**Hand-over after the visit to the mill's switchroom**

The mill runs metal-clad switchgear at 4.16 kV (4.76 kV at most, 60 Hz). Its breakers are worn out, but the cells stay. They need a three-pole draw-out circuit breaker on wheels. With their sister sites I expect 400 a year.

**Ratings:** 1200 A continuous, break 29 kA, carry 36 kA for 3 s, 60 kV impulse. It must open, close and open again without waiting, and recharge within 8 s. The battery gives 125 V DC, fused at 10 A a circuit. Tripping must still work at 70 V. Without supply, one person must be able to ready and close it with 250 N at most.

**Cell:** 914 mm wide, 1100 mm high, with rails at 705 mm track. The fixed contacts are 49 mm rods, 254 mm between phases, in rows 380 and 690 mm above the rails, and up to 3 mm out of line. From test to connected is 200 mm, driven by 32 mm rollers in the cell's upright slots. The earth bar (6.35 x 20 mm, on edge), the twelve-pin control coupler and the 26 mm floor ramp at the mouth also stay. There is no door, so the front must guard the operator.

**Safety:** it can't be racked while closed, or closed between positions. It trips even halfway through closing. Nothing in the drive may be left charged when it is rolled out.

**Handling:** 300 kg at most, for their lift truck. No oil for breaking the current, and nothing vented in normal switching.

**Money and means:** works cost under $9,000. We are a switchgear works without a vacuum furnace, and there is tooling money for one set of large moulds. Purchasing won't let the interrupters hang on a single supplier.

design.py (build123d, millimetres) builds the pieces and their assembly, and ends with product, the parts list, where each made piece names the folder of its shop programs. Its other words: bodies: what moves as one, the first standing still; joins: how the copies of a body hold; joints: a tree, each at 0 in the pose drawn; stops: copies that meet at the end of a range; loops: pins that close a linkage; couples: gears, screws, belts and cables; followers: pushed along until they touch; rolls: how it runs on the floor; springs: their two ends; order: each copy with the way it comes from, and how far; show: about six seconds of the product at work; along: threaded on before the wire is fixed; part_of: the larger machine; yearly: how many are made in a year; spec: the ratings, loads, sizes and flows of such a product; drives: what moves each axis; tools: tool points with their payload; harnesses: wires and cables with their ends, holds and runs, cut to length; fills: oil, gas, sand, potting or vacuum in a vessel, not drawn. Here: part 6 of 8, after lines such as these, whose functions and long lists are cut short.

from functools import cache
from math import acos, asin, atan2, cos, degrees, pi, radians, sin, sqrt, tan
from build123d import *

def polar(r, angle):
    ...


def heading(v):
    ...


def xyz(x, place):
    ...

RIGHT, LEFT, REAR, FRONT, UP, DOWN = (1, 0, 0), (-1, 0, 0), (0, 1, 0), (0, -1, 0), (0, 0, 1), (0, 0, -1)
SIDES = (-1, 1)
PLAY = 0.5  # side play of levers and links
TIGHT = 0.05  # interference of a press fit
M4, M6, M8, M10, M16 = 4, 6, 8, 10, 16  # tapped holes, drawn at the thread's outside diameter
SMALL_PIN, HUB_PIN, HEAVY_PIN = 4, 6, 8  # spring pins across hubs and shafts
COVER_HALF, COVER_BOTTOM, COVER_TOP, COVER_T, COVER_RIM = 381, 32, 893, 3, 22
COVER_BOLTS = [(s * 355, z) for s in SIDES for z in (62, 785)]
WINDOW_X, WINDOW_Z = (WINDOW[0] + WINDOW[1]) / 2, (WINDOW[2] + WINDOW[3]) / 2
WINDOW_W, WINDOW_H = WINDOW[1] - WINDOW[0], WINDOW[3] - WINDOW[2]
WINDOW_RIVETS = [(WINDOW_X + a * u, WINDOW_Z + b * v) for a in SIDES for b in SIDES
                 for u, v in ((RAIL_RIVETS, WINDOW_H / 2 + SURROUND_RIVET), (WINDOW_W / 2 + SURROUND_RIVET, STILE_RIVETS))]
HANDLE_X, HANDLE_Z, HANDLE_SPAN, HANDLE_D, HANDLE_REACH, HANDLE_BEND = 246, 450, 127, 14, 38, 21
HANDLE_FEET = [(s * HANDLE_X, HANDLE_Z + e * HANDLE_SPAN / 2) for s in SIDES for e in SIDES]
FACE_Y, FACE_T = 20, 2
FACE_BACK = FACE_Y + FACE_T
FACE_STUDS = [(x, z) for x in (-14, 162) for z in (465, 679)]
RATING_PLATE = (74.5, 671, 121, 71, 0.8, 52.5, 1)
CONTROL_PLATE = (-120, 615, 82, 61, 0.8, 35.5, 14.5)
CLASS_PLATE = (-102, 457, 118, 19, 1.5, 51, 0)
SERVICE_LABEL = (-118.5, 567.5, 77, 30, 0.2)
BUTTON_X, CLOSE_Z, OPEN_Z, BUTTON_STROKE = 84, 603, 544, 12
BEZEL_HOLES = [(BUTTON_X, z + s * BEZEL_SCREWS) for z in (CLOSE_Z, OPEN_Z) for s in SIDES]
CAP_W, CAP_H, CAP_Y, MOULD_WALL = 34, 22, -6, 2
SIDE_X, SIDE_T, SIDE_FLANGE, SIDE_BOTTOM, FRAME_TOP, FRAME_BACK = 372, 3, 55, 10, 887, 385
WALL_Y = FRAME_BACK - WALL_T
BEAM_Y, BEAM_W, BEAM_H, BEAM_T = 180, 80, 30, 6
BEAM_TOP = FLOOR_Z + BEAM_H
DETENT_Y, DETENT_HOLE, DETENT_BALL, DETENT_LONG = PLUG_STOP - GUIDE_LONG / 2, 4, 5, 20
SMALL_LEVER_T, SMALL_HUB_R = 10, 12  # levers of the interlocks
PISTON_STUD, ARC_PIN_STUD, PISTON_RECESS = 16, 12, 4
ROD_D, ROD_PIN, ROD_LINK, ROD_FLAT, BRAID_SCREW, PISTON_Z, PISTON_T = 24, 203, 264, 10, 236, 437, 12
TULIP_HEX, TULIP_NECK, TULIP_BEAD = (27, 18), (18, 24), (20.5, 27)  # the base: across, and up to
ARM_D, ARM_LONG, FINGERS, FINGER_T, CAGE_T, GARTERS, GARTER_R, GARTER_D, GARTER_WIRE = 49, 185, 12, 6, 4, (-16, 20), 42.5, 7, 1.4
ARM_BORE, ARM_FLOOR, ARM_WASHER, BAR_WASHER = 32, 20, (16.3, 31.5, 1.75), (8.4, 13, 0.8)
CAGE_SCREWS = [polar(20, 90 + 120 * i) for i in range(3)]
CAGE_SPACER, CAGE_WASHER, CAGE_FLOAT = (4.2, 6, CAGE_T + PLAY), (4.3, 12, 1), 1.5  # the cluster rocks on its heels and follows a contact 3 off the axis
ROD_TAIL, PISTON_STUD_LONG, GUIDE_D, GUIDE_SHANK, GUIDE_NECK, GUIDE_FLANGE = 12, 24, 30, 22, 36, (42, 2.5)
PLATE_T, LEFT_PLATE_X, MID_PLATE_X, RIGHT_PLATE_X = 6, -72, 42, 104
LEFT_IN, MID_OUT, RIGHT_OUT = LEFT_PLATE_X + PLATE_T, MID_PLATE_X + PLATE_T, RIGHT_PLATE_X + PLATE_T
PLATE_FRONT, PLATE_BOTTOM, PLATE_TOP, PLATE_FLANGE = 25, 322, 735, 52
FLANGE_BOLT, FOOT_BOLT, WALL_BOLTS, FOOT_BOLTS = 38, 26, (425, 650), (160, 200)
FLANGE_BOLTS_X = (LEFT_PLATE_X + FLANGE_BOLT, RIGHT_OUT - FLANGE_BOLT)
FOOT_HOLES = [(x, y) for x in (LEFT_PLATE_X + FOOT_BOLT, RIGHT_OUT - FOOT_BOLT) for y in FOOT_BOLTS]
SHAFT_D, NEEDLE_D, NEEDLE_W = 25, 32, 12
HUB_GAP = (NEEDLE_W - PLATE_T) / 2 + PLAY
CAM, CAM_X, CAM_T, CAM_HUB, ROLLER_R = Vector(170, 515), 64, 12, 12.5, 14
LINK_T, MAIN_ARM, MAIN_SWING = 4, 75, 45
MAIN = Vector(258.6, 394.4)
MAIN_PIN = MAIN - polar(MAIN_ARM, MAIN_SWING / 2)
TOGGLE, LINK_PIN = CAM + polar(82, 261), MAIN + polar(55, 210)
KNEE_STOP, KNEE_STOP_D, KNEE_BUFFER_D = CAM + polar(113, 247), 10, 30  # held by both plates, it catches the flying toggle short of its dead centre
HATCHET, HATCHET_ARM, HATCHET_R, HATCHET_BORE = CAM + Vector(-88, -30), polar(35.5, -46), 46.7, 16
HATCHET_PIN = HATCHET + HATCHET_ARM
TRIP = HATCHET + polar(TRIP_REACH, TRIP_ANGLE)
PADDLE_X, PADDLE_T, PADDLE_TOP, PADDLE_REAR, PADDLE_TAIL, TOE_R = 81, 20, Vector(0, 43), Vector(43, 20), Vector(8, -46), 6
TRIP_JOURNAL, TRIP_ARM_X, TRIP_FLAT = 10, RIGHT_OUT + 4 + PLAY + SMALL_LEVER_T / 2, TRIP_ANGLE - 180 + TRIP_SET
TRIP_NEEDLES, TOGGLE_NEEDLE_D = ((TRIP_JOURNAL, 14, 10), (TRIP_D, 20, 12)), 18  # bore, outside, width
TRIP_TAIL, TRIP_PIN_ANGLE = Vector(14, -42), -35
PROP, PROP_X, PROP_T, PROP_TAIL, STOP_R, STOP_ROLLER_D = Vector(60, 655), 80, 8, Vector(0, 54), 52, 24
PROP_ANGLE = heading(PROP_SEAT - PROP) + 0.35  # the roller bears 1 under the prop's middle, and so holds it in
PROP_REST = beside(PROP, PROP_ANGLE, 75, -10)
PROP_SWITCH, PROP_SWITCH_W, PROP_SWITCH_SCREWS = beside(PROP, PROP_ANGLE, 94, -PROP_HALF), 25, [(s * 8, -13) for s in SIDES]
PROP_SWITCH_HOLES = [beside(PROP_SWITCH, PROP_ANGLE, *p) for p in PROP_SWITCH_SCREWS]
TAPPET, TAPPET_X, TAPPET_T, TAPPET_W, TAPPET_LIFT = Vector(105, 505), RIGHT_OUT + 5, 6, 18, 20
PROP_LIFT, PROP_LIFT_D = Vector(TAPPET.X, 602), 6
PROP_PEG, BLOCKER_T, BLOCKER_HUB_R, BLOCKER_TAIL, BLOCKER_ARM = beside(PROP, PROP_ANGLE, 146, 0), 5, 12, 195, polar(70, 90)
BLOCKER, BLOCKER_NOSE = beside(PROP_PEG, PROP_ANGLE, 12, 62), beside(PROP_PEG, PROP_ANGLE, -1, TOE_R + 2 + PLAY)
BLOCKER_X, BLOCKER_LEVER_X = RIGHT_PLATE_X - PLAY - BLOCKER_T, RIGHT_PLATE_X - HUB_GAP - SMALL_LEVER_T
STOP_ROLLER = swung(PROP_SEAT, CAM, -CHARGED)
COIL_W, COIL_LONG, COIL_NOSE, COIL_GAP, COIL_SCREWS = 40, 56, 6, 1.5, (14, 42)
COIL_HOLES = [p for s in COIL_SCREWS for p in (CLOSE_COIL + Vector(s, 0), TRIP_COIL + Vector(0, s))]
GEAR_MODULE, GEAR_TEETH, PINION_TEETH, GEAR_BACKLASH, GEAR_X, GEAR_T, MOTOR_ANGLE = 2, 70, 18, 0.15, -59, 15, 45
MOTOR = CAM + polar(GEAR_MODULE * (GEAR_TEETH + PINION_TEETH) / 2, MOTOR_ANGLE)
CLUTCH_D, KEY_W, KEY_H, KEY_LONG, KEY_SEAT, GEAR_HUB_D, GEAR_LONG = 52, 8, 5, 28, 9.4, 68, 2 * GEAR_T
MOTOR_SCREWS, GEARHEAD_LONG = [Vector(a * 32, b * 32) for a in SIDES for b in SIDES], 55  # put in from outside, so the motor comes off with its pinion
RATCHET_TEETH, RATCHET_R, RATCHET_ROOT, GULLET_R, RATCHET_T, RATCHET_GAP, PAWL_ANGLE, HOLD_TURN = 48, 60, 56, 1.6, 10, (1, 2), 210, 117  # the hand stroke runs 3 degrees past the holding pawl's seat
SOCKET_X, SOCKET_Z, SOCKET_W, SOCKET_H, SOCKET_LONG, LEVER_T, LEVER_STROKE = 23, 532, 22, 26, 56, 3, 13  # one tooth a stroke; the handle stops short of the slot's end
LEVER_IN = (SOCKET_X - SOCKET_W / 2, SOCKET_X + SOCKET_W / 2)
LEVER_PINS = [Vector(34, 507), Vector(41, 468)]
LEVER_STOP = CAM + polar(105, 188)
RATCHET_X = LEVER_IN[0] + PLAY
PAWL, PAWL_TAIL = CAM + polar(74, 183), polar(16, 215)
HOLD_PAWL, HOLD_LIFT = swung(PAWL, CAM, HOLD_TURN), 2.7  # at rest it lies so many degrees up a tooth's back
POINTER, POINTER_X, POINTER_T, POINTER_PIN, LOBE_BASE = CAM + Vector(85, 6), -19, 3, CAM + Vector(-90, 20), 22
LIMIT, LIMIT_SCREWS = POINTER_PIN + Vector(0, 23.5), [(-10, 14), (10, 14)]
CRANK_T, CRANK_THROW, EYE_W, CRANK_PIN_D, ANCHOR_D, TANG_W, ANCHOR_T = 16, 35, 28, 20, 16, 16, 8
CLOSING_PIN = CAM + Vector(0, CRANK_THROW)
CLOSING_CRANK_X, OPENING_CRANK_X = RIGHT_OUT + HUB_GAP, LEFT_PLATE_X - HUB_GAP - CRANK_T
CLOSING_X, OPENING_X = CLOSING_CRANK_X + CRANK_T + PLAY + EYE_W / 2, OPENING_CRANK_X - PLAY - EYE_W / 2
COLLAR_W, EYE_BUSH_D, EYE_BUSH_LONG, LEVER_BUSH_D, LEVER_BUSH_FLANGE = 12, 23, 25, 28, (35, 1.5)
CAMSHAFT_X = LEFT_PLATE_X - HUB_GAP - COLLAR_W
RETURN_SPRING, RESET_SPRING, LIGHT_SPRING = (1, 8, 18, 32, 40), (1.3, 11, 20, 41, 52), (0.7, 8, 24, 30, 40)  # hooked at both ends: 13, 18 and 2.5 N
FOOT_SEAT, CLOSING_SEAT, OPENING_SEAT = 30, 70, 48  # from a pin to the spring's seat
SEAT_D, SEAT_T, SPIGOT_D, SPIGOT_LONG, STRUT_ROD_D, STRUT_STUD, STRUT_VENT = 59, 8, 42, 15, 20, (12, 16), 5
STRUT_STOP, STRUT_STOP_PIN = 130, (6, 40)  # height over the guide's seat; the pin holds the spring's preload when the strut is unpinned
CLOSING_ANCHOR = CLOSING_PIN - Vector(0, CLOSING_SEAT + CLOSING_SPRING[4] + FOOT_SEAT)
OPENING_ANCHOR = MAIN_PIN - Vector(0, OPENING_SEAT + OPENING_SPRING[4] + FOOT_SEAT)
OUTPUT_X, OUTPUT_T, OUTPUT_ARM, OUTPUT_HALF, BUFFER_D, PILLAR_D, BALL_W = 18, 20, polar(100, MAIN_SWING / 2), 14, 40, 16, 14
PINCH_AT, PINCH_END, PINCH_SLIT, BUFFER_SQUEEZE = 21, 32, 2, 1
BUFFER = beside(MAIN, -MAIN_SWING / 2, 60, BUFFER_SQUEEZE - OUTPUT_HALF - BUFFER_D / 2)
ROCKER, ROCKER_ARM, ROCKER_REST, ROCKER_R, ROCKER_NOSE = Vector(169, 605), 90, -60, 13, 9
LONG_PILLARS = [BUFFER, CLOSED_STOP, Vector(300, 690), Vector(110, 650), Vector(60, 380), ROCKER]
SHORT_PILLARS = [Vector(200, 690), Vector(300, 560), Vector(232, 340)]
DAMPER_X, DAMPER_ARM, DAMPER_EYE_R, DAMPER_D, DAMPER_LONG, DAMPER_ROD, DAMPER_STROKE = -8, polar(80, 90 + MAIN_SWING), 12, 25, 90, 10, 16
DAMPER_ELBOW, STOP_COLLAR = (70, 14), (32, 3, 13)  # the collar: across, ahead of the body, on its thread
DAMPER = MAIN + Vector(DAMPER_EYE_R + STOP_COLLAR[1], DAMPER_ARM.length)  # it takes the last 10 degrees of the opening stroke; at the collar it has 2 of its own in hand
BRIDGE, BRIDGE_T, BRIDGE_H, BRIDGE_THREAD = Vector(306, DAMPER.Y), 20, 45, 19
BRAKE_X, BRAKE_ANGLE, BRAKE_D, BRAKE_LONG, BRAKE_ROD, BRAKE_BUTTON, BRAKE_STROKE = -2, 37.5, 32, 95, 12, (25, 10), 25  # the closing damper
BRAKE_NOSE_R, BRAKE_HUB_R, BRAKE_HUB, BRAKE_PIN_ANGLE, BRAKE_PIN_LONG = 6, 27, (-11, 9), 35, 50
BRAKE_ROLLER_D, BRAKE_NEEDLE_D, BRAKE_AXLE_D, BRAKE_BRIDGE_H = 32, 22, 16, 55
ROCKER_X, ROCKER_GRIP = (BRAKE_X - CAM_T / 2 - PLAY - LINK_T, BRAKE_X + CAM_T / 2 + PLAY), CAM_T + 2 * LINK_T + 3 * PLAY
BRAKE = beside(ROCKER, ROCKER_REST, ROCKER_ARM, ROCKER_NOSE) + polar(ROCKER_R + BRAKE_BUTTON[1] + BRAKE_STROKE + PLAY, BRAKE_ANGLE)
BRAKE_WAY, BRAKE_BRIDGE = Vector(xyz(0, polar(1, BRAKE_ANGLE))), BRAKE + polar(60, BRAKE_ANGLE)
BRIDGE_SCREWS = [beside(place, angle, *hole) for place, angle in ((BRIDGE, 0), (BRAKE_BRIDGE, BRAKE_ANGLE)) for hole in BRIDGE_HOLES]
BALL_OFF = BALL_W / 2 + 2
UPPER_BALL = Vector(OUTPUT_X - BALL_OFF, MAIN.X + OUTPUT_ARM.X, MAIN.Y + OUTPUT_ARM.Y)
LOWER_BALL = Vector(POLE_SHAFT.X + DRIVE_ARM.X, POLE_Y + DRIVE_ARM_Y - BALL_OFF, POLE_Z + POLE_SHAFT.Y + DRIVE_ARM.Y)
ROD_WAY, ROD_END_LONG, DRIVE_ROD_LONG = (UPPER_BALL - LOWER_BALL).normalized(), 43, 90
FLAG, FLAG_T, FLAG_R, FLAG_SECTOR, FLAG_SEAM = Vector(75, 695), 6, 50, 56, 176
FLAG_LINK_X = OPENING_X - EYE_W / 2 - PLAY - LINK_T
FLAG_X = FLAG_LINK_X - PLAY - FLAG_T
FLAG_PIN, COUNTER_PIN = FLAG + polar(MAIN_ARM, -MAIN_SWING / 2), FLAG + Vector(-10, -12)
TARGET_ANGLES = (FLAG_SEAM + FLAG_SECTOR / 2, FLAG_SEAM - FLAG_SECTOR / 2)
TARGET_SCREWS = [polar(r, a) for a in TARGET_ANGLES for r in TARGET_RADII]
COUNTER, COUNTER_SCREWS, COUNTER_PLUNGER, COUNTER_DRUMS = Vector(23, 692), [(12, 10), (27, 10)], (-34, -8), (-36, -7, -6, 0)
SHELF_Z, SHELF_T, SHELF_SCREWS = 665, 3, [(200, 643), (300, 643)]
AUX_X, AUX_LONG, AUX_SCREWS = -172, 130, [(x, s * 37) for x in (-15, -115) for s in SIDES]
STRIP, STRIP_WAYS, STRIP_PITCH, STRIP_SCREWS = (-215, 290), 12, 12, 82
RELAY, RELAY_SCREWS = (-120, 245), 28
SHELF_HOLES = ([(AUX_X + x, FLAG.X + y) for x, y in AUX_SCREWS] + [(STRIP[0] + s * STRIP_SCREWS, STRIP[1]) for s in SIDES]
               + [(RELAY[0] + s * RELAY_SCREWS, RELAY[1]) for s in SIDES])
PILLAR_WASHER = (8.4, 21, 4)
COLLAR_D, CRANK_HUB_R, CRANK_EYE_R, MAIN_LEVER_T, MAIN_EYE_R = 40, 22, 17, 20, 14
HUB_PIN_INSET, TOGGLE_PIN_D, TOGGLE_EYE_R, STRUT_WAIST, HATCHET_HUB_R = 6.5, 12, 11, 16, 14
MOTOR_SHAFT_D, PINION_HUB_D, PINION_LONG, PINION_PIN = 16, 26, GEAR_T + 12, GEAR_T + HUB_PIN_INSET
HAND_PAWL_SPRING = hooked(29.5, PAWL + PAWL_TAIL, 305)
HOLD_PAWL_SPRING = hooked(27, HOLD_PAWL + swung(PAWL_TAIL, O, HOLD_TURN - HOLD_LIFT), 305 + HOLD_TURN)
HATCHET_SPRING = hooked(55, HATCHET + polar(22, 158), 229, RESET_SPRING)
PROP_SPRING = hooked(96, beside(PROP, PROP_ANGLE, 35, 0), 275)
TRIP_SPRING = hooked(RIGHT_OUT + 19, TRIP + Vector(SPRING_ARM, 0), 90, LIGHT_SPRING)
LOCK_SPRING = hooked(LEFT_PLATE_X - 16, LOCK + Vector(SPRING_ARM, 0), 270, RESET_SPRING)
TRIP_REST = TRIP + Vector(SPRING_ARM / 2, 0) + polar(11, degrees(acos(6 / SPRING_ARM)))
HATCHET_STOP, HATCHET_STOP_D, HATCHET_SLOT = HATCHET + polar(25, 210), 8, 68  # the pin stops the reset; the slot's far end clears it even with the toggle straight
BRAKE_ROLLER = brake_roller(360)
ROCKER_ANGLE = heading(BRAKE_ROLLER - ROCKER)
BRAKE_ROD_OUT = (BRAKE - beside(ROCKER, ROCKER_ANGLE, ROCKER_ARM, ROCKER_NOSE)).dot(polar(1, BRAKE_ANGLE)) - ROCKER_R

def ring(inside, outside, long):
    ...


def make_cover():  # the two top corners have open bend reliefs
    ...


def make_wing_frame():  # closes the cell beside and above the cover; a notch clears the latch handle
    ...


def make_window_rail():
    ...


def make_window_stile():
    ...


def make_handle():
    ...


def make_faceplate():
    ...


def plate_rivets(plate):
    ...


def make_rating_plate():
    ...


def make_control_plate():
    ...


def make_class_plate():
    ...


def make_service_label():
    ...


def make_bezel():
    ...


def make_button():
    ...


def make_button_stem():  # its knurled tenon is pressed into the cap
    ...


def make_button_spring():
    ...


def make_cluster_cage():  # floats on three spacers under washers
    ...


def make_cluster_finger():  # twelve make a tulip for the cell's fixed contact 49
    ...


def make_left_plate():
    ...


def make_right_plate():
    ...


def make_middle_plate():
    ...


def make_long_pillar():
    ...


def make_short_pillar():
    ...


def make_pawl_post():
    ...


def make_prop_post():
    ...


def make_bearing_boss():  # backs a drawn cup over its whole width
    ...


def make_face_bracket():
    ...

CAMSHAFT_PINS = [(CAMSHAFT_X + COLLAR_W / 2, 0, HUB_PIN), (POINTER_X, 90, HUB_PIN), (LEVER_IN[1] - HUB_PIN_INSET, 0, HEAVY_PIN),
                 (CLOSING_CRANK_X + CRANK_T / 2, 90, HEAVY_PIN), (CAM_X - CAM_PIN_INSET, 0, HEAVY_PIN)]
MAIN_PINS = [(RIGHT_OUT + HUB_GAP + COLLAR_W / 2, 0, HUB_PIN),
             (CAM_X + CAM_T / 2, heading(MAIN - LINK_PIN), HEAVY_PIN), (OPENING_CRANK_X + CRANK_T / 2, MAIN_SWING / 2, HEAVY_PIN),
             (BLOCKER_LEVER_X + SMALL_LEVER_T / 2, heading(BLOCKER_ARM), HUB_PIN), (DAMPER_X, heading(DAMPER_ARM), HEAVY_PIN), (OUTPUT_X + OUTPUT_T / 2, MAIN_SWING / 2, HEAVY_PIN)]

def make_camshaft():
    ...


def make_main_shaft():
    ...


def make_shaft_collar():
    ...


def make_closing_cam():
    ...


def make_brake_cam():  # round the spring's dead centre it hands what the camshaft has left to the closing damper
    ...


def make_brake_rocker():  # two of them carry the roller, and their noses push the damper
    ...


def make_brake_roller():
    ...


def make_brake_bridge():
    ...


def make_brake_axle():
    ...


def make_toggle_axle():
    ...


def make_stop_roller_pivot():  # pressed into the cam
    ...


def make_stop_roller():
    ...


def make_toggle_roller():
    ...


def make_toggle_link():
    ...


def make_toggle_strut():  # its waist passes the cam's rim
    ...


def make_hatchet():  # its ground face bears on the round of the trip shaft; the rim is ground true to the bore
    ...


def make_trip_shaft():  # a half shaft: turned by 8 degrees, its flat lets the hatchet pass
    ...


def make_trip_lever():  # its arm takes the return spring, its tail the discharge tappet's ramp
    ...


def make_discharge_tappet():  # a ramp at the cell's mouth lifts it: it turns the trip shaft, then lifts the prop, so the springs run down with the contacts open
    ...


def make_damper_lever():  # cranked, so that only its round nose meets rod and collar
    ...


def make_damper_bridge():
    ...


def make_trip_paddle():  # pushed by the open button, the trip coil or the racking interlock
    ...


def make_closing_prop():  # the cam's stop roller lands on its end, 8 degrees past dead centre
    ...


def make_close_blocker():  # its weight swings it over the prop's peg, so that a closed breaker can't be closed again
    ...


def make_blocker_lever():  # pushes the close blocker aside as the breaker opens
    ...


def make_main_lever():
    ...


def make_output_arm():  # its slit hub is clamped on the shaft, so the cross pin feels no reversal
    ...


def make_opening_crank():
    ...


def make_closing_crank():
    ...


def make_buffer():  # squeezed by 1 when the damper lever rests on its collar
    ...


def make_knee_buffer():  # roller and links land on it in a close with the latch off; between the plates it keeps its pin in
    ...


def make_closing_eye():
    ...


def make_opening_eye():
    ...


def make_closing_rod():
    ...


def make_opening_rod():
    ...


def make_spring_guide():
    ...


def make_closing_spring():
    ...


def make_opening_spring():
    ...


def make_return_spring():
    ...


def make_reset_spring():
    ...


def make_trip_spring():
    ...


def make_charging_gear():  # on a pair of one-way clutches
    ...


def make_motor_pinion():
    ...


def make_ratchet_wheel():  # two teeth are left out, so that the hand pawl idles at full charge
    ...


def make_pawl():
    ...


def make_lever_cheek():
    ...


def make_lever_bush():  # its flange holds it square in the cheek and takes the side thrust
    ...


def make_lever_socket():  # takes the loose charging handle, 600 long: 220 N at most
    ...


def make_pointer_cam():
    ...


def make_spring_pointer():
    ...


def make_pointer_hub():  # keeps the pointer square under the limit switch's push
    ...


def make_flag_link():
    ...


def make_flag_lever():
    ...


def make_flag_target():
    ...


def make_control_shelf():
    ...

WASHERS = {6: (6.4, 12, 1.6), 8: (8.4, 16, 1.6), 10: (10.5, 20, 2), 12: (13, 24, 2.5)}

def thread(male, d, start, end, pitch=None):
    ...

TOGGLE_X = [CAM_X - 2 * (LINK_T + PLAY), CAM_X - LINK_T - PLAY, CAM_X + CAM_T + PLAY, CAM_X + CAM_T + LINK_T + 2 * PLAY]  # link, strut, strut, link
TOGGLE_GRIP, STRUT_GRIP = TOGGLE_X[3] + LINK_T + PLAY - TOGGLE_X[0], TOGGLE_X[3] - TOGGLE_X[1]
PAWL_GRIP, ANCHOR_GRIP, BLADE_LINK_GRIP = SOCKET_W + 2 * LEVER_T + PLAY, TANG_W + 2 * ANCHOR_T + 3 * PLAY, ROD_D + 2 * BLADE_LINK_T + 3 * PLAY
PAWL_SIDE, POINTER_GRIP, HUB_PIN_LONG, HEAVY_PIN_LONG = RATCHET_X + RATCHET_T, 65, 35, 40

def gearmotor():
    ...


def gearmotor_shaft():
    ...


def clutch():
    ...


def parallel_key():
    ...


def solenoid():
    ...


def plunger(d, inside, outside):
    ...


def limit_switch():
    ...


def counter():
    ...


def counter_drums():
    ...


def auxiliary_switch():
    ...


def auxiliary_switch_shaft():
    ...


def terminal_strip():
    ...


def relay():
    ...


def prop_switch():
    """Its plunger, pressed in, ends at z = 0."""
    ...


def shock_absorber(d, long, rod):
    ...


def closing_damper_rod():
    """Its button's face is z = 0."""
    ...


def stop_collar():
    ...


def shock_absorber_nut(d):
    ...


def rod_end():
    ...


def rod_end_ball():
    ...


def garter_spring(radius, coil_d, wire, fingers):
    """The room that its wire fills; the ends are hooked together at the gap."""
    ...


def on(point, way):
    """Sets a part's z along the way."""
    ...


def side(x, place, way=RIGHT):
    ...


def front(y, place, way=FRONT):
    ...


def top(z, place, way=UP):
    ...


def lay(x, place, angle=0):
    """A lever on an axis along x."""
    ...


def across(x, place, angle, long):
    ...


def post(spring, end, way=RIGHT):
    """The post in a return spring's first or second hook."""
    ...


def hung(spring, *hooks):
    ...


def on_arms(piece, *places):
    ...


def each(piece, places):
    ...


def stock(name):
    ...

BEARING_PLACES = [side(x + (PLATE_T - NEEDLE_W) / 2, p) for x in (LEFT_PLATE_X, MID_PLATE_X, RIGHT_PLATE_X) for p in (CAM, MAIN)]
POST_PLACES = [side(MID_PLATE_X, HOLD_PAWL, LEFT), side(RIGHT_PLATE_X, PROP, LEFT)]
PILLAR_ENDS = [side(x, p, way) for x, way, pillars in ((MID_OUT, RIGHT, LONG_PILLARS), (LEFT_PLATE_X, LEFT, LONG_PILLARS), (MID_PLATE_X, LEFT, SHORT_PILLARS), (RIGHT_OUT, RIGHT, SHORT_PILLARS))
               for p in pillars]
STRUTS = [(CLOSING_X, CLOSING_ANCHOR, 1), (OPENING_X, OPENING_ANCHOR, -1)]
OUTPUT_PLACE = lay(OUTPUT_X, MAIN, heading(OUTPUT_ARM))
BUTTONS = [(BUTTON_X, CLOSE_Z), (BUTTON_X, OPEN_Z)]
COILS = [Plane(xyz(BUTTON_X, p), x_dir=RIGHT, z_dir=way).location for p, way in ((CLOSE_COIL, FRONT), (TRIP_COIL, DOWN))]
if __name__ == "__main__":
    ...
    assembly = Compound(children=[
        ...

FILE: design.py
        *on_arms(stock("Arm screw"), Pos(0, 0, ARM_FLOOR + ARM_WASHER[2])),  # Arm screw
        *on_arms(make_cluster_cage(), Pos(0, 0, ARM_LONG)),  # Cluster cage
        *on_arms(stock("Cage spacer"), *[top(ARM_LONG, p) for p in CAGE_SCREWS]),  # Cage spacer
        *on_arms(ring(*CAGE_WASHER), *[top(ARM_LONG + CAGE_SPACER[2], p) for p in CAGE_SCREWS]),  # Cage washer
        *on_arms(stock("Cage screw"), *[top(ARM_LONG + CAGE_SPACER[2] + CAGE_WASHER[2], p) for p in CAGE_SCREWS]),  # Cage screw
        *on_arms(make_cluster_finger(), *[Pos(0, 0, ARM_LONG) * Rot(0, 0, 360 * i / FINGERS) for i in range(FINGERS)]),  # Cluster finger
        *on_arms(garter_spring(GARTER_R, GARTER_D, GARTER_WIRE, FINGERS), *[Pos(0, 0, ARM_LONG + z) for z in GARTERS]),  # Garter spring

        lay(LEFT_PLATE_X, CAM) * make_left_plate(),  # Left plate-1
        lay(MID_PLATE_X, CAM) * make_middle_plate(),  # Middle plate-1
        lay(RIGHT_OUT, CAM) * make_right_plate(),  # Right plate-1
        *each(stock("Wall bolt"), [front(FRAME_BACK, (x, z), REAR) for x in FLANGE_BOLTS_X for z in WALL_BOLTS]),  # Wall bolt
        *each(stock("Wall nut"), [front(WALL_Y - PLATE_T, (x, z)) for x in FLANGE_BOLTS_X for z in WALL_BOLTS]),  # Wall nut
        *each(stock("Foot bolt"), [top(BEAM_TOP + PLATE_T, p) for p in FOOT_HOLES]),  # Foot bolt
        *each(stock("Foot nut"), [top(BEAM_TOP - BEAM_T, p, DOWN) for p in FOOT_HOLES]),  # Foot nut
        *each(make_long_pillar(), [lay(LEFT_IN, p) for p in LONG_PILLARS]),  # Long pillar
        *each(make_short_pillar(), [lay(MID_OUT, p) for p in SHORT_PILLARS]),  # Short pillar
        *each(ring(*PILLAR_WASHER), PILLAR_ENDS),  # Pillar washer
        *each(Pos(0, 0, PILLAR_WASHER[2]) * stock("Pillar screw"), PILLAR_ENDS),  # Pillar screw
        *each(make_bearing_boss(), BEARING_PLACES),  # Bearing boss
        *each(ring(SHAFT_D, NEEDLE_D, NEEDLE_W), BEARING_PLACES),  # Needle bearing
        *each(make_face_bracket(), [Pos(x - FACE_STUDS[0][0] + LEFT_IN, FACE_BACK, z) for x, z in FACE_STUDS]),  # Face bracket
        lay(CAMSHAFT_X, CAM) * make_camshaft(),  # Camshaft-1
        lay(OPENING_CRANK_X, MAIN) * make_main_shaft(),  # Main shaft-1
        *each(make_shaft_collar(), [lay(CAMSHAFT_X, CAM), lay(RIGHT_OUT + HUB_GAP, MAIN)]),  # Shaft collar
        *each(stock("Hub pin"), [across(x, p, a, HUB_PIN_LONG) for p, pins in ((CAM, CAMSHAFT_PINS), (MAIN, MAIN_PINS)) for x, a, d in pins if d == HUB_PIN]),  # Hub pin
        *each(stock("Crank hub pin"), [across(x, p, a, HEAVY_PIN_LONG) for p, pins in ((CAM, CAMSHAFT_PINS), (MAIN, MAIN_PINS)) for x, a, d in pins if d == HEAVY_PIN]),  # Crank hub pin
        lay(CAM_X, CAM) * make_closing_cam(),  # Closing cam-1
        side(CAM_X + CAM_T + PLAY, STOP_ROLLER) * make_stop_roller(),  # Stop roller-1
        side(CAM_X + CAM_T + PLAY, STOP_ROLLER) * ring(TOGGLE_PIN_D, TOGGLE_NEEDLE_D, CAM_T),  # Stop roller bearing-1
        side(CAM_X + 2 * (CAM_T + PLAY), STOP_ROLLER, LEFT) * make_stop_roller_pivot(),  # Stop roller pivot-1
        lay(BRAKE_X, CAM) * make_brake_cam(),  # Brake cam-1
        across(BRAKE_X, CAM, BRAKE_PIN_ANGLE, BRAKE_PIN_LONG) * stock("Brake cam pin"),  # Brake cam pin-1
        *each(make_brake_rocker(), [lay(x, ROCKER, ROCKER_ANGLE) for x in ROCKER_X]),  # Brake rocker
        side(BRAKE_X - CAM_T / 2, BRAKE_ROLLER) * make_brake_roller(),  # Brake roller-1
        side(BRAKE_X - CAM_T / 2, BRAKE_ROLLER) * ring(BRAKE_AXLE_D, BRAKE_NEEDLE_D, CAM_T),  # Brake bearing-1
        side(ROCKER_X[1] + LINK_T, BRAKE_ROLLER, LEFT) * make_brake_axle(),  # Brake axle-1
        side(ROCKER_X[0] - PLAY, BRAKE_ROLLER, LEFT) * stock("Brake clip"),  # Brake clip-1
        side(LEFT_IN, ROCKER) * stock("Left rocker spacer"),  # Left rocker spacer-1
        side(ROCKER_X[0] + LINK_T, ROCKER) * stock("Middle rocker spacer"),  # Middle rocker spacer-1
        side(MID_PLATE_X, ROCKER, LEFT) * stock("Right rocker spacer"),  # Right rocker spacer-1
        lay(LEFT_IN, BRAKE_BRIDGE, BRAKE_ANGLE) * make_brake_bridge(),  # Brake bridge-1
        side(BRAKE_X, BRAKE, -BRAKE_WAY) * shock_absorber(BRAKE_D, BRAKE_LONG, BRAKE_ROD),  # Closing damper-1
        side(BRAKE_X, BRAKE, -BRAKE_WAY) * Pos(0, 0, BRAKE_ROD_OUT) * closing_damper_rod(),  # Closing damper rod-1
        *each(shock_absorber_nut(BRAKE_D), [side(BRAKE_X, BRAKE_BRIDGE + polar(s * BRIDGE_T / 2, BRAKE_ANGLE), BRAKE_WAY * s) for s in SIDES]),  # Closing damper nut
        lay(CLOSING_CRANK_X, CAM, 90) * make_closing_crank(),  # Closing crank-1
        side(CLOSING_CRANK_X + CRANK_T, CLOSING_PIN) * stock("Closing crank pivot"),  # Closing crank pivot-1
        lay(OPENING_CRANK_X, MAIN, heading(MAIN_PIN - MAIN)) * make_opening_crank(),  # Opening crank-1
        side(OPENING_CRANK_X, MAIN_PIN, LEFT) * stock("Opening crank pivot"),  # Opening crank pivot-1
        lay(CLOSING_X, CLOSING_PIN) * make_closing_eye(),  # Closing eye-1
        lay(OPENING_X, MAIN_PIN) * make_opening_eye(),  # Opening eye-1
        lay(CLOSING_X, CLOSING_PIN) * Pos(0, 0, -CLOSING_SEAT - SPIGOT_LONG) * make_closing_rod(),  # Closing rod-1
        lay(OPENING_X, MAIN_PIN) * Pos(0, 0, -OPENING_SEAT - SPIGOT_LONG) * make_opening_rod(),  # Opening rod-1
        *each(ring(CRANK_PIN_D, EYE_BUSH_D + TIGHT, EYE_BUSH_LONG), [side(CLOSING_X - EYE_BUSH_LONG / 2, CLOSING_PIN), side(OPENING_X - EYE_BUSH_LONG / 2, MAIN_PIN)]),  # Eye bush
        *each(make_spring_guide(), [lay(x, p) for x, p, _ in STRUTS]),  # Spring guide
        *each(stock("Strut stop pin"), [side(x - STRUT_STOP_PIN[1] / 2, p + Vector(0, FOOT_SEAT + STRUT_STOP)) for x, p, _ in STRUTS]),  # Strut stop pin
        lay(CLOSING_X, CLOSING_ANCHOR) * Pos(0, 0, FOOT_SEAT) * make_closing_spring(),  # Closing spring-1
        lay(OPENING_X, OPENING_ANCHOR) * Pos(0, 0, FOOT_SEAT) * make_opening_spring(),  # Opening spring-1
        *each(stock("Anchor pin"), [side(x + s * (ANCHOR_GRIP - PLAY) / 2, p, (-s, 0, 0)) for x, p, s in STRUTS]),  # Anchor pin
        *each(stock("Anchor clip"), [side(x - s * (ANCHOR_GRIP + PLAY) / 2, p, (-s, 0, 0)) for x, p, s in STRUTS]),  # Anchor clip
        lay(CAM_X + (CAM_T - MAIN_LEVER_T) / 2, MAIN, heading(LINK_PIN - MAIN)) * make_main_lever(),  # Main lever-1
        *each(make_toggle_link(), [lay(x, LINK_PIN) for x in TOGGLE_X[::3]]),  # Toggle link
        *each(make_toggle_strut(), [lay(x, HATCHET_PIN) for x in TOGGLE_X[1:3]]),  # Toggle strut
        side(CAM_X, TOGGLE) * make_toggle_roller(),  # Toggle roller-1
        side(CAM_X, TOGGLE) * ring(TOGGLE_PIN_D, TOGGLE_NEEDLE_D, CAM_T),  # Toggle bearing-1
        side(MID_PLATE_X, KNEE_STOP) * stock("Knee stop pin"),  # Knee stop pin-1
        side(MID_OUT + PLAY, KNEE_STOP) * make_knee_buffer(),  # Knee buffer-1
        side(TOGGLE_X[0], LINK_PIN) * stock("Toggle pin"),  # Toggle pin-1
        side(TOGGLE_X[0], TOGGLE) * make_toggle_axle(),  # Toggle axle-1
        side(TOGGLE_X[1], HATCHET_PIN) * stock("Hatchet pin"),  # Hatchet pin-1
        *each(stock("Toggle clip"), [side(TOGGLE_X[0] + TOGGLE_GRIP, LINK_PIN), side(TOGGLE_X[0] + TOGGLE_GRIP, TOGGLE), side(TOGGLE_X[3], HATCHET_PIN)]),  # Toggle clip
        lay(CAM_X, HATCHET) * make_hatchet(),  # Hatchet-1
        side(MID_PLATE_X, HATCHET) * stock("Hatchet pivot"),  # Hatchet pivot-1
        side(RIGHT_OUT + PLAY, HATCHET) * stock("Hatchet clip"),  # Hatchet clip-1
        side(MID_OUT, HATCHET) * stock("Hatchet spacer"),  # Hatchet spacer-1
        side(RIGHT_PLATE_X, HATCHET, LEFT) * stock("Long hatchet spacer"),  # Long hatchet spacer-1
        side(MID_PLATE_X, HATCHET_STOP) * stock("Hatchet stop pin"),  # Hatchet stop pin-1
        lay(0, TRIP) * make_trip_shaft(),  # Trip shaft-1
        lay(PADDLE_X, TRIP) * make_trip_paddle(),  # Trip paddle-1
        lay(TRIP_ARM_X - SMALL_LEVER_T / 2, TRIP) * make_trip_lever(),  # Trip lever-1
        *each(stock("Paddle pin"), [across(PADDLE_X + PADDLE_T / 2, TRIP, 90, 22), across(TRIP_ARM_X, TRIP, TRIP_PIN_ANGLE, 22)]),  # Paddle pin
        side(MID_OUT, TRIP, LEFT) * ring(*TRIP_NEEDLES[0]),  # Small trip bearing-1
        side(PADDLE_X + PADDLE_T + PLAY, TRIP) * ring(*TRIP_NEEDLES[1]),  # Large trip bearing-1
        lay(TAPPET_X, TAPPET) * make_discharge_tappet(),  # Discharge tappet-1
        side(RIGHT_OUT, TAPPET) * stock("Tappet spacer"),  # Tappet spacer-1
        side(RIGHT_OUT, TAPPET) * stock("Tappet screw"),  # Tappet screw-1
        side(TAPPET_X + TAPPET_T, PROP_LIFT, LEFT) * stock("Prop lift pin"),  # Prop lift pin-1
        lay(RIGHT_PLATE_X, PROP_SWITCH, PROP_ANGLE) * prop_switch(),  # Prop switch-1
        lay(BUTTON_X, PROP_SWITCH, PROP_ANGLE) * plunger(4, 9, 0),  # Prop switch plunger-1
        *each(stock("Prop switch screw"), [side(RIGHT_OUT, p) for p in PROP_SWITCH_HOLES]),  # Prop switch screw
        lay(PROP_X, PROP) * make_closing_prop(),  # Closing prop-1
        POST_PLACES[1] * make_prop_post(),  # Prop post-1
        lay(BLOCKER_X, BLOCKER) * make_close_blocker(),  # Close blocker-1
        side(RIGHT_PLATE_X, BLOCKER, LEFT) * stock("Blocker pivot"),  # Blocker pivot-1
        side(RIGHT_OUT, BLOCKER) * stock("Blocker nut"),  # Blocker nut-1
        lay(BLOCKER_LEVER_X, MAIN, heading(BLOCKER_ARM)) * make_blocker_lever(),  # Blocker lever-1
        *each(solenoid(), COILS),  # Release coil
        *each(plunger(10, 50, COIL_NOSE), COILS),  # Coil plunger
        *each(stock("Coil screw"), [side(RIGHT_OUT, p) for p in COIL_HOLES]),  # Coil screw
        OUTPUT_PLACE * make_output_arm(),  # Output arm-1
        OUTPUT_PLACE * top(-CRANK_HUB_R, (OUTPUT_T / 2, -PINCH_AT), DOWN) * stock("Pinch screw"),  # Pinch screw-1
        side(MID_PLATE_X, BUFFER, LEFT) * make_buffer(),  # Buffer-1
        lay(DAMPER_X - CRANK_T / 2, MAIN, heading(DAMPER_ARM)) * make_damper_lever(),  # Damper lever-1
        lay(LEFT_IN, BRIDGE) * make_damper_bridge(),  # Damper bridge-1
        *each(stock("Bridge screw"), [side(x, p, way) for x, way in ((MID_OUT, RIGHT), (LEFT_PLATE_X, LEFT)) for p in BRIDGE_SCREWS]),  # Bridge screw
        side(DAMPER_X, DAMPER, FRONT) * shock_absorber(DAMPER_D, DAMPER_LONG, DAMPER_ROD),  # Shock absorber-1
        side(DAMPER_X, DAMPER, FRONT) * stop_collar(),  # Stop collar-1
        side(DAMPER_X, DAMPER, FRONT) * plunger(DAMPER_ROD, 30, DAMPER_STROKE + 1),  # Shock absorber rod-1
        *each(shock_absorber_nut(DAMPER_D), [side(DAMPER_X, BRIDGE + Vector(s * BRIDGE_T / 2, 0), (0, s, 0)) for s in SIDES]),  # Shock absorber nut
        *each(rod_end(), [on(UPPER_BALL, -ROD_WAY), on(LOWER_BALL, ROD_WAY) * Rot(0, 0, 90)]),  # Rod end
        *each(rod_end_ball(), [on(UPPER_BALL, LEFT), on(LOWER_BALL, FRONT)]),  # Rod end ball
        *each(Pos(0, 0, BALL_W / 2) * stock("Rod end bolt"), [on(UPPER_BALL, LEFT), on(LOWER_BALL, FRONT)]),  # Rod end bolt
        *each(Pos(0, 0, -BALL_OFF) * stock("Rod end washer"), [on(UPPER_BALL, LEFT), on(LOWER_BALL, FRONT)]),  # Rod end washer
        on((UPPER_BALL + LOWER_BALL + ROD_WAY * DRIVE_ROD_LONG) / 2, ROD_WAY) * stock("Drive rod"),  # Drive rod-1
        *each(Pos(0, 0, ROD_END_LONG) * stock("Drive rod nut"), [on(UPPER_BALL, -ROD_WAY), on(LOWER_BALL, ROD_WAY)]),  # Drive rod nut
        lay(LEFT_PLATE_X, MOTOR) * gearmotor(),  # Charging motor-1
        lay(LEFT_PLATE_X, MOTOR) * gearmotor_shaft(),  # Charging motor shaft-1
        *each(stock("Motor washer"), [side(LEFT_PLATE_X - GEARHEAD_LONG, MOTOR + p, LEFT) for p in MOTOR_SCREWS]),  # Motor washer
        *each(stock("Motor screw"), [side(LEFT_PLATE_X - GEARHEAD_LONG - WASHERS[6][2], MOTOR + p, LEFT) for p in MOTOR_SCREWS]),  # Motor screw
        lay(GEAR_X, MOTOR) * make_motor_pinion(),  # Motor pinion-1
        across(GEAR_X + PINION_PIN, MOTOR, 0, PINION_HUB_D) * stock("Pinion pin"),  # Pinion pin-1
        lay(GEAR_X, CAM) * make_charging_gear(),  # Charging gear-1
        *each(clutch(), [lay(GEAR_X, CAM), lay(GEAR_X + GEAR_T, CAM)]),  # One-way clutch
        lay(GEAR_X + GEAR_LONG / 2, CAM + Vector(0, KEY_SEAT)) * parallel_key(),  # Clutch key-1
        side(GEAR_X, CAM, LEFT) * stock("Clutch washer"),  # Clutch washer-1
        side(GEAR_X + GEAR_LONG, CAM) * stock("Clutch spacer"),  # Clutch spacer-1
        lay(RATCHET_X, CAM) * make_ratchet_wheel(),  # Ratchet wheel-1
        *each(make_lever_cheek(), [lay(LEVER_IN[0] - LEVER_T, CAM), lay(LEVER_IN[1], CAM)]),  # Lever cheek
        *each(make_lever_bush(), [side(LEVER_IN[0] - LEVER_T, CAM, LEFT), side(LEVER_IN[1] + LEVER_T, CAM)]),  # Lever bush
        Pos(SOCKET_X, PLATE_FRONT + 1, SOCKET_Z) * make_lever_socket(),  # Lever socket-1
        side(MID_OUT, LEVER_STOP, LEFT) * stock("Lever stop pin"),  # Lever stop pin-1
        *each(make_pawl(), [lay(RATCHET_X, PAWL), lay(RATCHET_X, HOLD_PAWL, HOLD_TURN - HOLD_LIFT)]),  # Pawl
        side(LEVER_IN[0] - LEVER_T, PAWL) * stock("Hand pawl pin"),  # Hand pawl pin-1
        side(LEVER_IN[0] - LEVER_T + PAWL_GRIP, PAWL) * stock("Hand pawl clip"),  # Hand pawl clip-1
        side(LEVER_IN[1], PAWL, LEFT) * stock("Hand pawl spacer"),  # Hand pawl spacer-1
        POST_PLACES[0] * make_pawl_post(),  # Pawl post-1
        *each(Pos(0, 0, -PLATE_T) * Rot(180, 0, 0) * stock("Post nut"), POST_PLACES),  # Post nut
        *each(stock("Post clip"), [side(RATCHET_X - PLAY, HOLD_PAWL, LEFT), side(PROP_X - PLAY, PROP, LEFT)]),  # Post clip
        *each(make_return_spring(), hung(RETURN_SPRING, HAND_PAWL_SPRING, HOLD_PAWL_SPRING, PROP_SPRING)),  # Return spring
        *each(make_reset_spring(), hung(RESET_SPRING, HATCHET_SPRING, LOCK_SPRING)),  # Reset spring
        *each(make_trip_spring(), hung(LIGHT_SPRING, TRIP_SPRING)),  # Trip spring
        *each(stock("Short spring post"), [post(HAND_PAWL_SPRING, 1), post(HOLD_PAWL_SPRING, 1), post(HATCHET_SPRING, 2), post(PROP_SPRING, 1), post(PROP_SPRING, 2, LEFT), post(TRIP_SPRING, 1), post(LOCK_SPRING, 1, LEFT)]),  # Short spring post
        *each(stock("Long spring post"), [post(HAND_PAWL_SPRING, 2), post(HOLD_PAWL_SPRING, 2, LEFT), post(HATCHET_SPRING, 1, LEFT), post(LOCK_SPRING, 2, LEFT)]),  # Long spring post
        post(TRIP_SPRING, 2) * stock("Trip spring post"),  # Trip spring post-1
        *each(stock("Short peg"), [side(RIGHT_PLATE_X, TRIP_REST), side(PROP_X + 2, PROP_PEG)]),  # Short peg
        *each(stock("Long peg"), [*[side(LEVER_IN[0] - LEVER_T, p) for p in LEVER_PINS], side(RIGHT_OUT, PROP_REST, LEFT), side(FLAG_X, COUNTER_PIN)]),  # Long peg
        lay(POINTER_X, CAM) * make_pointer_cam(),  # Pointer cam-1
        lay(POINTER_X, POINTER) * make_spring_pointer(),  # Spring pointer-1
        side(POINTER_X - POINTER_T / 2, POINTER) * make_pointer_hub(),  # Pointer hub-1
        side(MID_PLATE_X, POINTER, LEFT) * stock("Pointer pivot"),  # Pointer pivot-1
        side(MID_OUT, POINTER) * stock("Pointer nut"),  # Pointer nut-1
        side(MID_PLATE_X - POINTER_GRIP, POINTER) * stock("Pointer washer"),  # Pointer washer-1
        side(MID_PLATE_X, POINTER, LEFT) * stock("Pointer spacer"),  # Pointer spacer-1
        side(POINTER_X + POINTER_T / 2, POINTER_PIN, LEFT) * stock("Pointer dowel"),  # Pointer dowel-1
        lay(LEFT_IN, LIMIT) * limit_switch(),  # Limit switch-1
        side(LEFT_IN + 15, LIMIT, DOWN) * plunger(8, 10, 8),  # Limit switch plunger-1
        *each(stock("Limit switch screw"), [side(LEFT_IN + 30, LIMIT + Vector(p)) for p in LIMIT_SCREWS]),  # Limit switch screw

        lay(LEFT_PLATE_X, COUNTER) * counter(),  # Counter-1
        lay(LEFT_PLATE_X, COUNTER) * counter_drums(),  # Counter drums-1
        lay(LEFT_PLATE_X, COUNTER) * front(35, COUNTER_PLUNGER, REAR) * plunger(10, 11, 5),  # Counter plunger-1
        *each(stock("Counter screw"), [side(LEFT_IN, COUNTER + Vector(p)) for p in COUNTER_SCREWS]),  # Counter screw
        lay(FLAG_LINK_X, MAIN_PIN) * make_flag_link(),  # Flag link-1
        lay(FLAG_X, FLAG) * make_flag_lever(),  # Flag lever-1
        side(FLAG_X + FLAG_T, FLAG_PIN) * stock("Flag pivot"),  # Flag pivot-1
        lay(FLAG_X, FLAG, TARGET_ANGLES[0]) * make_flag_target(),  # Closed target-1
        lay(FLAG_X, FLAG, TARGET_ANGLES[1]) * make_flag_target(),  # Open target-1
        *each(stock("Target screw"), [side(FLAG_X - MOULD_WALL, FLAG + p, LEFT) for p in TARGET_SCREWS]),  # Target screw
        Pos(LEFT_PLATE_X, 0, SHELF_Z) * make_control_shelf(),  # Control shelf-1
        *each(stock("Shelf screw"), [side(LEFT_PLATE_X - SHELF_T, p, LEFT) for p in SHELF_SCREWS]),  # Shelf screw
        lay(AUX_X, FLAG) * auxiliary_switch(),  # Auxiliary switch-1
        lay(AUX_X, FLAG) * auxiliary_switch_shaft(),  # Auxiliary switch shaft-1
        top(SHELF_Z, STRIP) * terminal_strip(),  # Terminal strip-1
        top(SHELF_Z, RELAY) * relay(),  # Anti-pump relay-1
        *each(stock("Device screw"), [top(SHELF_Z + 3, p) for p in SHELF_HOLES]),  # Device screw
        *each(stock("Device nut"), [top(SHELF_Z - SHELF_T, p, DOWN) for p in SHELF_HOLES]),  # Device nut

        Pos(0, FACE_Y, 0) * make_faceplate(),  # Faceplate-1
        *each(stock("Face stud"), [front(FACE_Y - 13, p) for p in FACE_STUDS]),  # Face stud
        *each(stock("Face washer"), [front(FACE_Y, p) for p in FACE_STUDS]),  # Face washer
        *each(stock("Face nut"), [front(FACE_Y - WASHERS[8][2], p) for p in FACE_STUDS]),  # Face nut
        Pos(RATING_PLATE[0], FACE_Y, RATING_PLATE[1]) * make_rating_plate(),  # Rating plate-1
        Pos(CONTROL_PLATE[0], FACE_Y, CONTROL_PLATE[1]) * make_control_plate(),  # Control plate-1
        Pos(CLASS_PLATE[0], FACE_Y, CLASS_PLATE[1]) * make_class_plate(),  # Class plate-1
        Pos(SERVICE_LABEL[0], FACE_Y, SERVICE_LABEL[1]) * make_service_label(),  # Service label-1
        *each(stock("Plate rivet"), [front(FACE_Y - plate[4], p) for plate in (RATING_PLATE, CONTROL_PLATE) for p in plate_rivets(plate)]),  # Plate rivet
        *each(stock("Class plate rivet"), [front(FACE_Y - CLASS_PLATE[4], p) for p in plate_rivets(CLASS_PLATE)]),  # Class plate rivet
        *each(make_bezel(), [Pos(x, FACE_Y, z) for x, z in BUTTONS]),  # Bezel
        *each(stock("Bezel screw"), [front(FACE_BACK, p, REAR) for p in BEZEL_HOLES]),  # Bezel screw
        Pos(BUTTON_X, 0, CLOSE_Z) * make_button(),  # Close button-1
        Pos(BUTTON_X, 0, OPEN_Z) * make_button(),  # Open button-1
        *each(make_button_stem(), [Pos(x, 0, z) for x, z in BUTTONS]),  # Button stem
        *each(make_button_spring(), [front(CAP_Y + MOULD_WALL, p, REAR) for p in BUTTONS]),  # Button spring
        *each(stock("Button clip"), [front(FACE_BACK, p, REAR) for p in BUTTONS]),  # Button clip
        Pos() * make_cover(),  # Cover-1
        Pos() * make_wing_frame(),  # Wing frame-1
        *each(make_window_rail(), [Pos(WINDOW_X, COVER_T, WINDOW_Z) * Rot(0, a, 0) * Pos(0, 0, WINDOW_H / 2) for a in (0, 180)]),  # Window rail
        *each(make_window_stile(), [Pos(WINDOW_X, COVER_T, WINDOW_Z) * Rot(0, a, 0) * Pos(0, 0, WINDOW_W / 2) for a in (90, 270)]),  # Window stile
        *each(stock("Window rivet"), [front(0, p) for p in WINDOW_RIVETS]),  # Window rivet
        *each(make_handle(), [Pos(s * HANDLE_X, 0, HANDLE_Z) for s in SIDES]),  # Handle
        *each(stock("Handle screw"), [front(COVER_T, p, REAR) for p in HANDLE_FEET]),  # Handle screw
        *each(stock("Cover nut"), [front(COVER_T + SIDE_T, p, REAR) for p in COVER_BOLTS]),  # Cover nut
        *each(stock("Cover washer"), [front(0, p) for p in COVER_BOLTS]),  # Cover washer
        *each(stock("Cover bolt"), [front(-WASHERS[8][2], p) for p in COVER_BOLTS]),  # Cover bolt
    ])


# ---------------------------------------------------------------- materials and finishes
STEEL, SHEET, C45, CASE, BEARING, TURNING, COPPER = "mild steel S235", "steel DC01", "steel C45", "case-hardening steel 16MnCr5", "bearing steel 100Cr6", "free-cutting steel 11SMnPb30", "copper ETP"
ORANGE, GREY, EPOXY, ZINC, BLACK, SILVER = "#ff3c05 paint", "#87a1ab paint", "#4a2a20 plastic", "zinc steel", "blackened steel", "silver"
MADE = [
    (STEEL, ORANGE, "Cover, Wing frame"), (SHEET, ORANGE, "Window rail, Window stile"), (SHEET, GREY, "Faceplate, Roof"), (STEEL, "chrome", "Handle"),
    ("aluminium 5052-H32", "#14182c paint", "Rating plate, Serial plate"), ("aluminium 5052-H32", "#e4eeee paint", "Control plate"),
    ("ABS", "white plastic", "Class plate"), ("polyester film", "white plastic", "Service label"), ("PC-ABS V0", "black plastic", "Bezel"),
    ("PC-ABS V0", "#e0101e plastic", "Close button, Closed target"), ("PC-ABS V0", "#00b060 plastic", "Open button, Open target"),
    (STEEL, GREY, "Floor, Left side, Right side, Bulkhead, Floor beam, Pole rail, Wall rib, Closing anchor, Opening anchor, Guide channel, Code block, Sill, Lifting lug, Latch guard, Plug guide, Position lug"),
    (STEEL, ZINC, "Latch lever, Latch handle, Rub plate, Striker bracket, Plug rod, Rod nut, Racking cheek, Racking arm, Port shutter, Interlock arm, Interlock blocker, Interlock finger, Interlock lever, Trip lever, "
                  "Pole crank, Pole lever, Drive arm, Tie bar, Left plate, Right plate, Face bracket, Lever cheek, Lever socket, Spring pointer, Flag link, Flag lever, Control shelf, "
                  "Position lever, Position link, Position bar, Position sector, Plug flange, Close blocker, Blocker lever, Discharge tappet, Loom carrier"),
    (TURNING, ZINC, "Button stem, Striker roller, Interlock shaft, Long pillar, Short pillar, Shaft collar, Bearing boss"),
    (C45, ZINC, "Wheel, Racking shaft, Racking roller, Worm shaft, Main lever, Output arm, Opening crank, Closing crank, Closing eye, Opening eye, Closing rod, Opening rod, Spring guide, Pointer cam"),
    (C45, BLACK, "Worm, Charging gear, Motor pinion, Toggle link, Toggle strut, Damper lever"),
    (CASE, BLACK, "Camshaft, Main shaft, Closing cam, Stop roller, Toggle roller, Hatchet, Trip shaft, Closing prop, Ratchet wheel, Pawl, Brake cam, Brake rocker, Brake roller"),
    (CASE, "steel", "Stop roller pivot, Toggle axle, Brake axle"), ("stainless steel 303", "stainless steel", "Plug pilot"),
    ("spring steel", BLACK, "Closing spring, Opening spring, Return spring, Reset spring, Trip spring, Button spring"),
    ("bronze CuSn12", "bronze", "Worm bearing, Racking bush, Shaft sleeve, Lever bush"), ("bronze CuAl10", "bronze", "Worm wheel"), ("brass C360", "brass", "Pointer hub"),
    ("structural steel S355", ZINC, "Middle plate, Damper bridge, Brake bridge"), ("structural steel S355", GREY, "Axle"), ("alloy steel 42CrMo4", BLACK, "Pawl post, Prop post"),
    ("stainless steel 420", "stainless steel", "Outer pole shaft, Middle pole shaft"), ("stainless steel 304", "stainless steel", "Rod pin, Blade link, Cluster cage, Nozzle ring"),
    ("aluminium 6061-T6", "aluminium", "Piston, Trip paddle"), ("brass C360", SILVER, "Plug socket"),
    (COPPER, SILVER, "Terminal, Upper bar, Lower bar, Main blade, Primary arm, Cluster finger, Earth finger, Earth bracket"), (COPPER, "copper", "Arcing strap"),
    ("copper CuCr1Zr", "copper", "Contact rod, Arcing pin, Tulip base"), ("tungsten-copper contact", "tungsten", "Arcing tip, Tulip finger"),
    ("cast epoxy", EPOXY, "Pole casing, Top lid, Bottom lid, Arcing holder"), ("filament-wound GRP", "#9a2f22 plastic", "Arm sleeve"), ("G10 laminate", "#a8b070 plastic", "Insulating link, Sieve screen"),
    ("PTFE", "white plastic", "Nozzle, Rod guide"), ("PET", "white plastic", "Refill valve"), ("PEEK", "#c9b792 plastic", "Blade sleeve"), ("acetal (POM)", "black plastic", "Guide block"),
    ("phenolic laminate", "#3a2418 plastic", "Plug body"), ("rubber PU", "#c98a2b plastic", "Buffer, Knee buffer"),
]
SHARED_FOLDERS = {"Close button": "button", "Open button": "button", "Closed target": "flag_target", "Open target": "flag_target"}
STUD_END = PISTON_Z - ROD_PIN + PISTON_STUD_LONG
PLANNED_THREADS = {"Contact rod": [thread(True, PISTON_STUD, (0, 0, STUD_END), (0, 0, STUD_END - TULIP_HEX[1])),
                                   thread(False, 6, (0, ROD_FLAT, BRAID_SCREW - ROD_PIN), (0, -ROD_FLAT, BRAID_SCREW - ROD_PIN))],
                   "Tulip base": [thread(False, PISTON_STUD, (0, 0, 0), (0, 0, TULIP_HEX[1]))],
                   **{f"{name} rod": [thread(True, STRUT_STUD[0], (0, 0, STRUT_STUD[1]), (0, 0, 0))] for name in ("Closing", "Opening")},
                   **{f"{name} eye": [thread(False, STRUT_STUD[0], (0, 0, -seat - SPIGOT_LONG), (0, 0, STRUT_STUD[1] - seat - SPIGOT_LONG))]
                      for name, seat in (("Closing", CLOSING_SEAT), ("Opening", OPENING_SEAT))}}


def unit(name, finish, grams, material=STEEL, **more):
    return {"bought": name, "finish": finish, "material": material, "grams": grams, **more}


GEARMOTOR = "planetary gear motor with brake, 125 V DC 230 W short duty, 20 rpm, 50 N m"
SOLENOID = "push solenoid 125 V DC 625 W impulse duty, 12 mm, 120 N (45 N at 70 V), with return spring"  # the latch takes 30 N
PROP_CONTACT = "plunger micro switch 1 NO with blow-out magnet, 125 V DC 5 A"
SHOCK_ABSORBER = "hydraulic shock absorber M25 x 1.5, stroke 16, 100 J, with return spring"
CLOSING_DAMPER = "hydraulic shock absorber M32 x 1.5, stroke 25, 300 J, to 6 m/s, with hardened button and return spring"  # a close without load brings 230 J
BALL_PLUNGER = "spring ball plunger M8, 40 N"
LIMIT_SWITCH = "plunger limit switch 1 NO + 2 NC, 125 V DC 5 A"
AUXILIARY = "rotary auxiliary switch 4 NO + 4 NC, 125 V DC 10 A"
STROKE_COUNTER = "five-digit stroke counter with sprung plunger"
ROD_END = "rod end ISO 12240-4 K, M10 female"
UNITS = {
    "Charging motor": unit(GEARMOTOR, "black paint", 3800),
    "Charging motor shaft": unit(GEARMOTOR, "steel", 60),
    "Release coil": unit(SOLENOID, ZINC, 480, threads=[thread(False, 4, (COIL_W / 2, 0, -s), (COIL_W / 2 - 8, 0, -s)) for s in COIL_SCREWS]),
    "Coil plunger": unit(SOLENOID, "steel", 35),
    "Prop switch": unit(PROP_CONTACT, "dark grey plastic", 18, "PA6", threads=[thread(False, 4, xyz(0, p), xyz(-8, p)) for p in PROP_SWITCH_SCREWS]),
    "Prop switch plunger": unit(PROP_CONTACT, "steel", 1),
    "Shock absorber": unit(SHOCK_ABSORBER, BLACK, 240, threads=[thread(True, DAMPER_D, (0, 0, 0), (0, 0, -DAMPER_LONG), 1.5)]), "Shock absorber rod": unit(SHOCK_ABSORBER, "steel", 28),
    "Shock absorber nut": unit("thin nut M25 x 1.5", BLACK, 25, threads=[thread(False, DAMPER_D, (0, 0, 0), (0, 0, 8), 1.5)]),
    "Stop collar": unit("hardened stop collar M25 x 1.5", BLACK, 45, threads=[thread(False, DAMPER_D, (0, 0, -STOP_COLLAR[2]), (0, 0, PLAY), 1.5)]),
    "Closing damper": unit(CLOSING_DAMPER, BLACK, 420, threads=[thread(True, BRAKE_D, (0, 0, 0), (0, 0, -BRAKE_LONG), 1.5)]), "Closing damper rod": unit(CLOSING_DAMPER, "steel", 80),
    "Closing damper nut": unit("thin nut M32 x 1.5", BLACK, 28, threads=[thread(False, BRAKE_D, (0, 0, 0), (0, 0, 8), 1.5)]),
    "Brake bearing": unit("full complement drawn cup needle bearing HN1612", "steel", 14, BEARING),
    "Float bush": unit("soft silicone bush 8 x 18 x 12, 30 Shore A", "black rubber", 3, "silicone"), "Float washer": unit("large washer 6.4 x 25 x 1.5", ZINC, 5),
    "Plug detent": unit(BALL_PLUNGER, BLACK, 5, threads=[thread(True, M8, (0, 0, -1), (0, 0, DETENT_LONG - 1))]), "Plug detent ball": unit(BALL_PLUNGER, "steel", 0.5, BEARING),
    "Small trip bearing": unit("drawn cup needle bearing HK1010", "steel", 4, BEARING), "Large trip bearing": unit("drawn cup needle bearing HK1412", "steel", 10, BEARING),
    "Toggle bearing": unit("full complement drawn cup needle bearing HN1212", "steel", 11, BEARING),
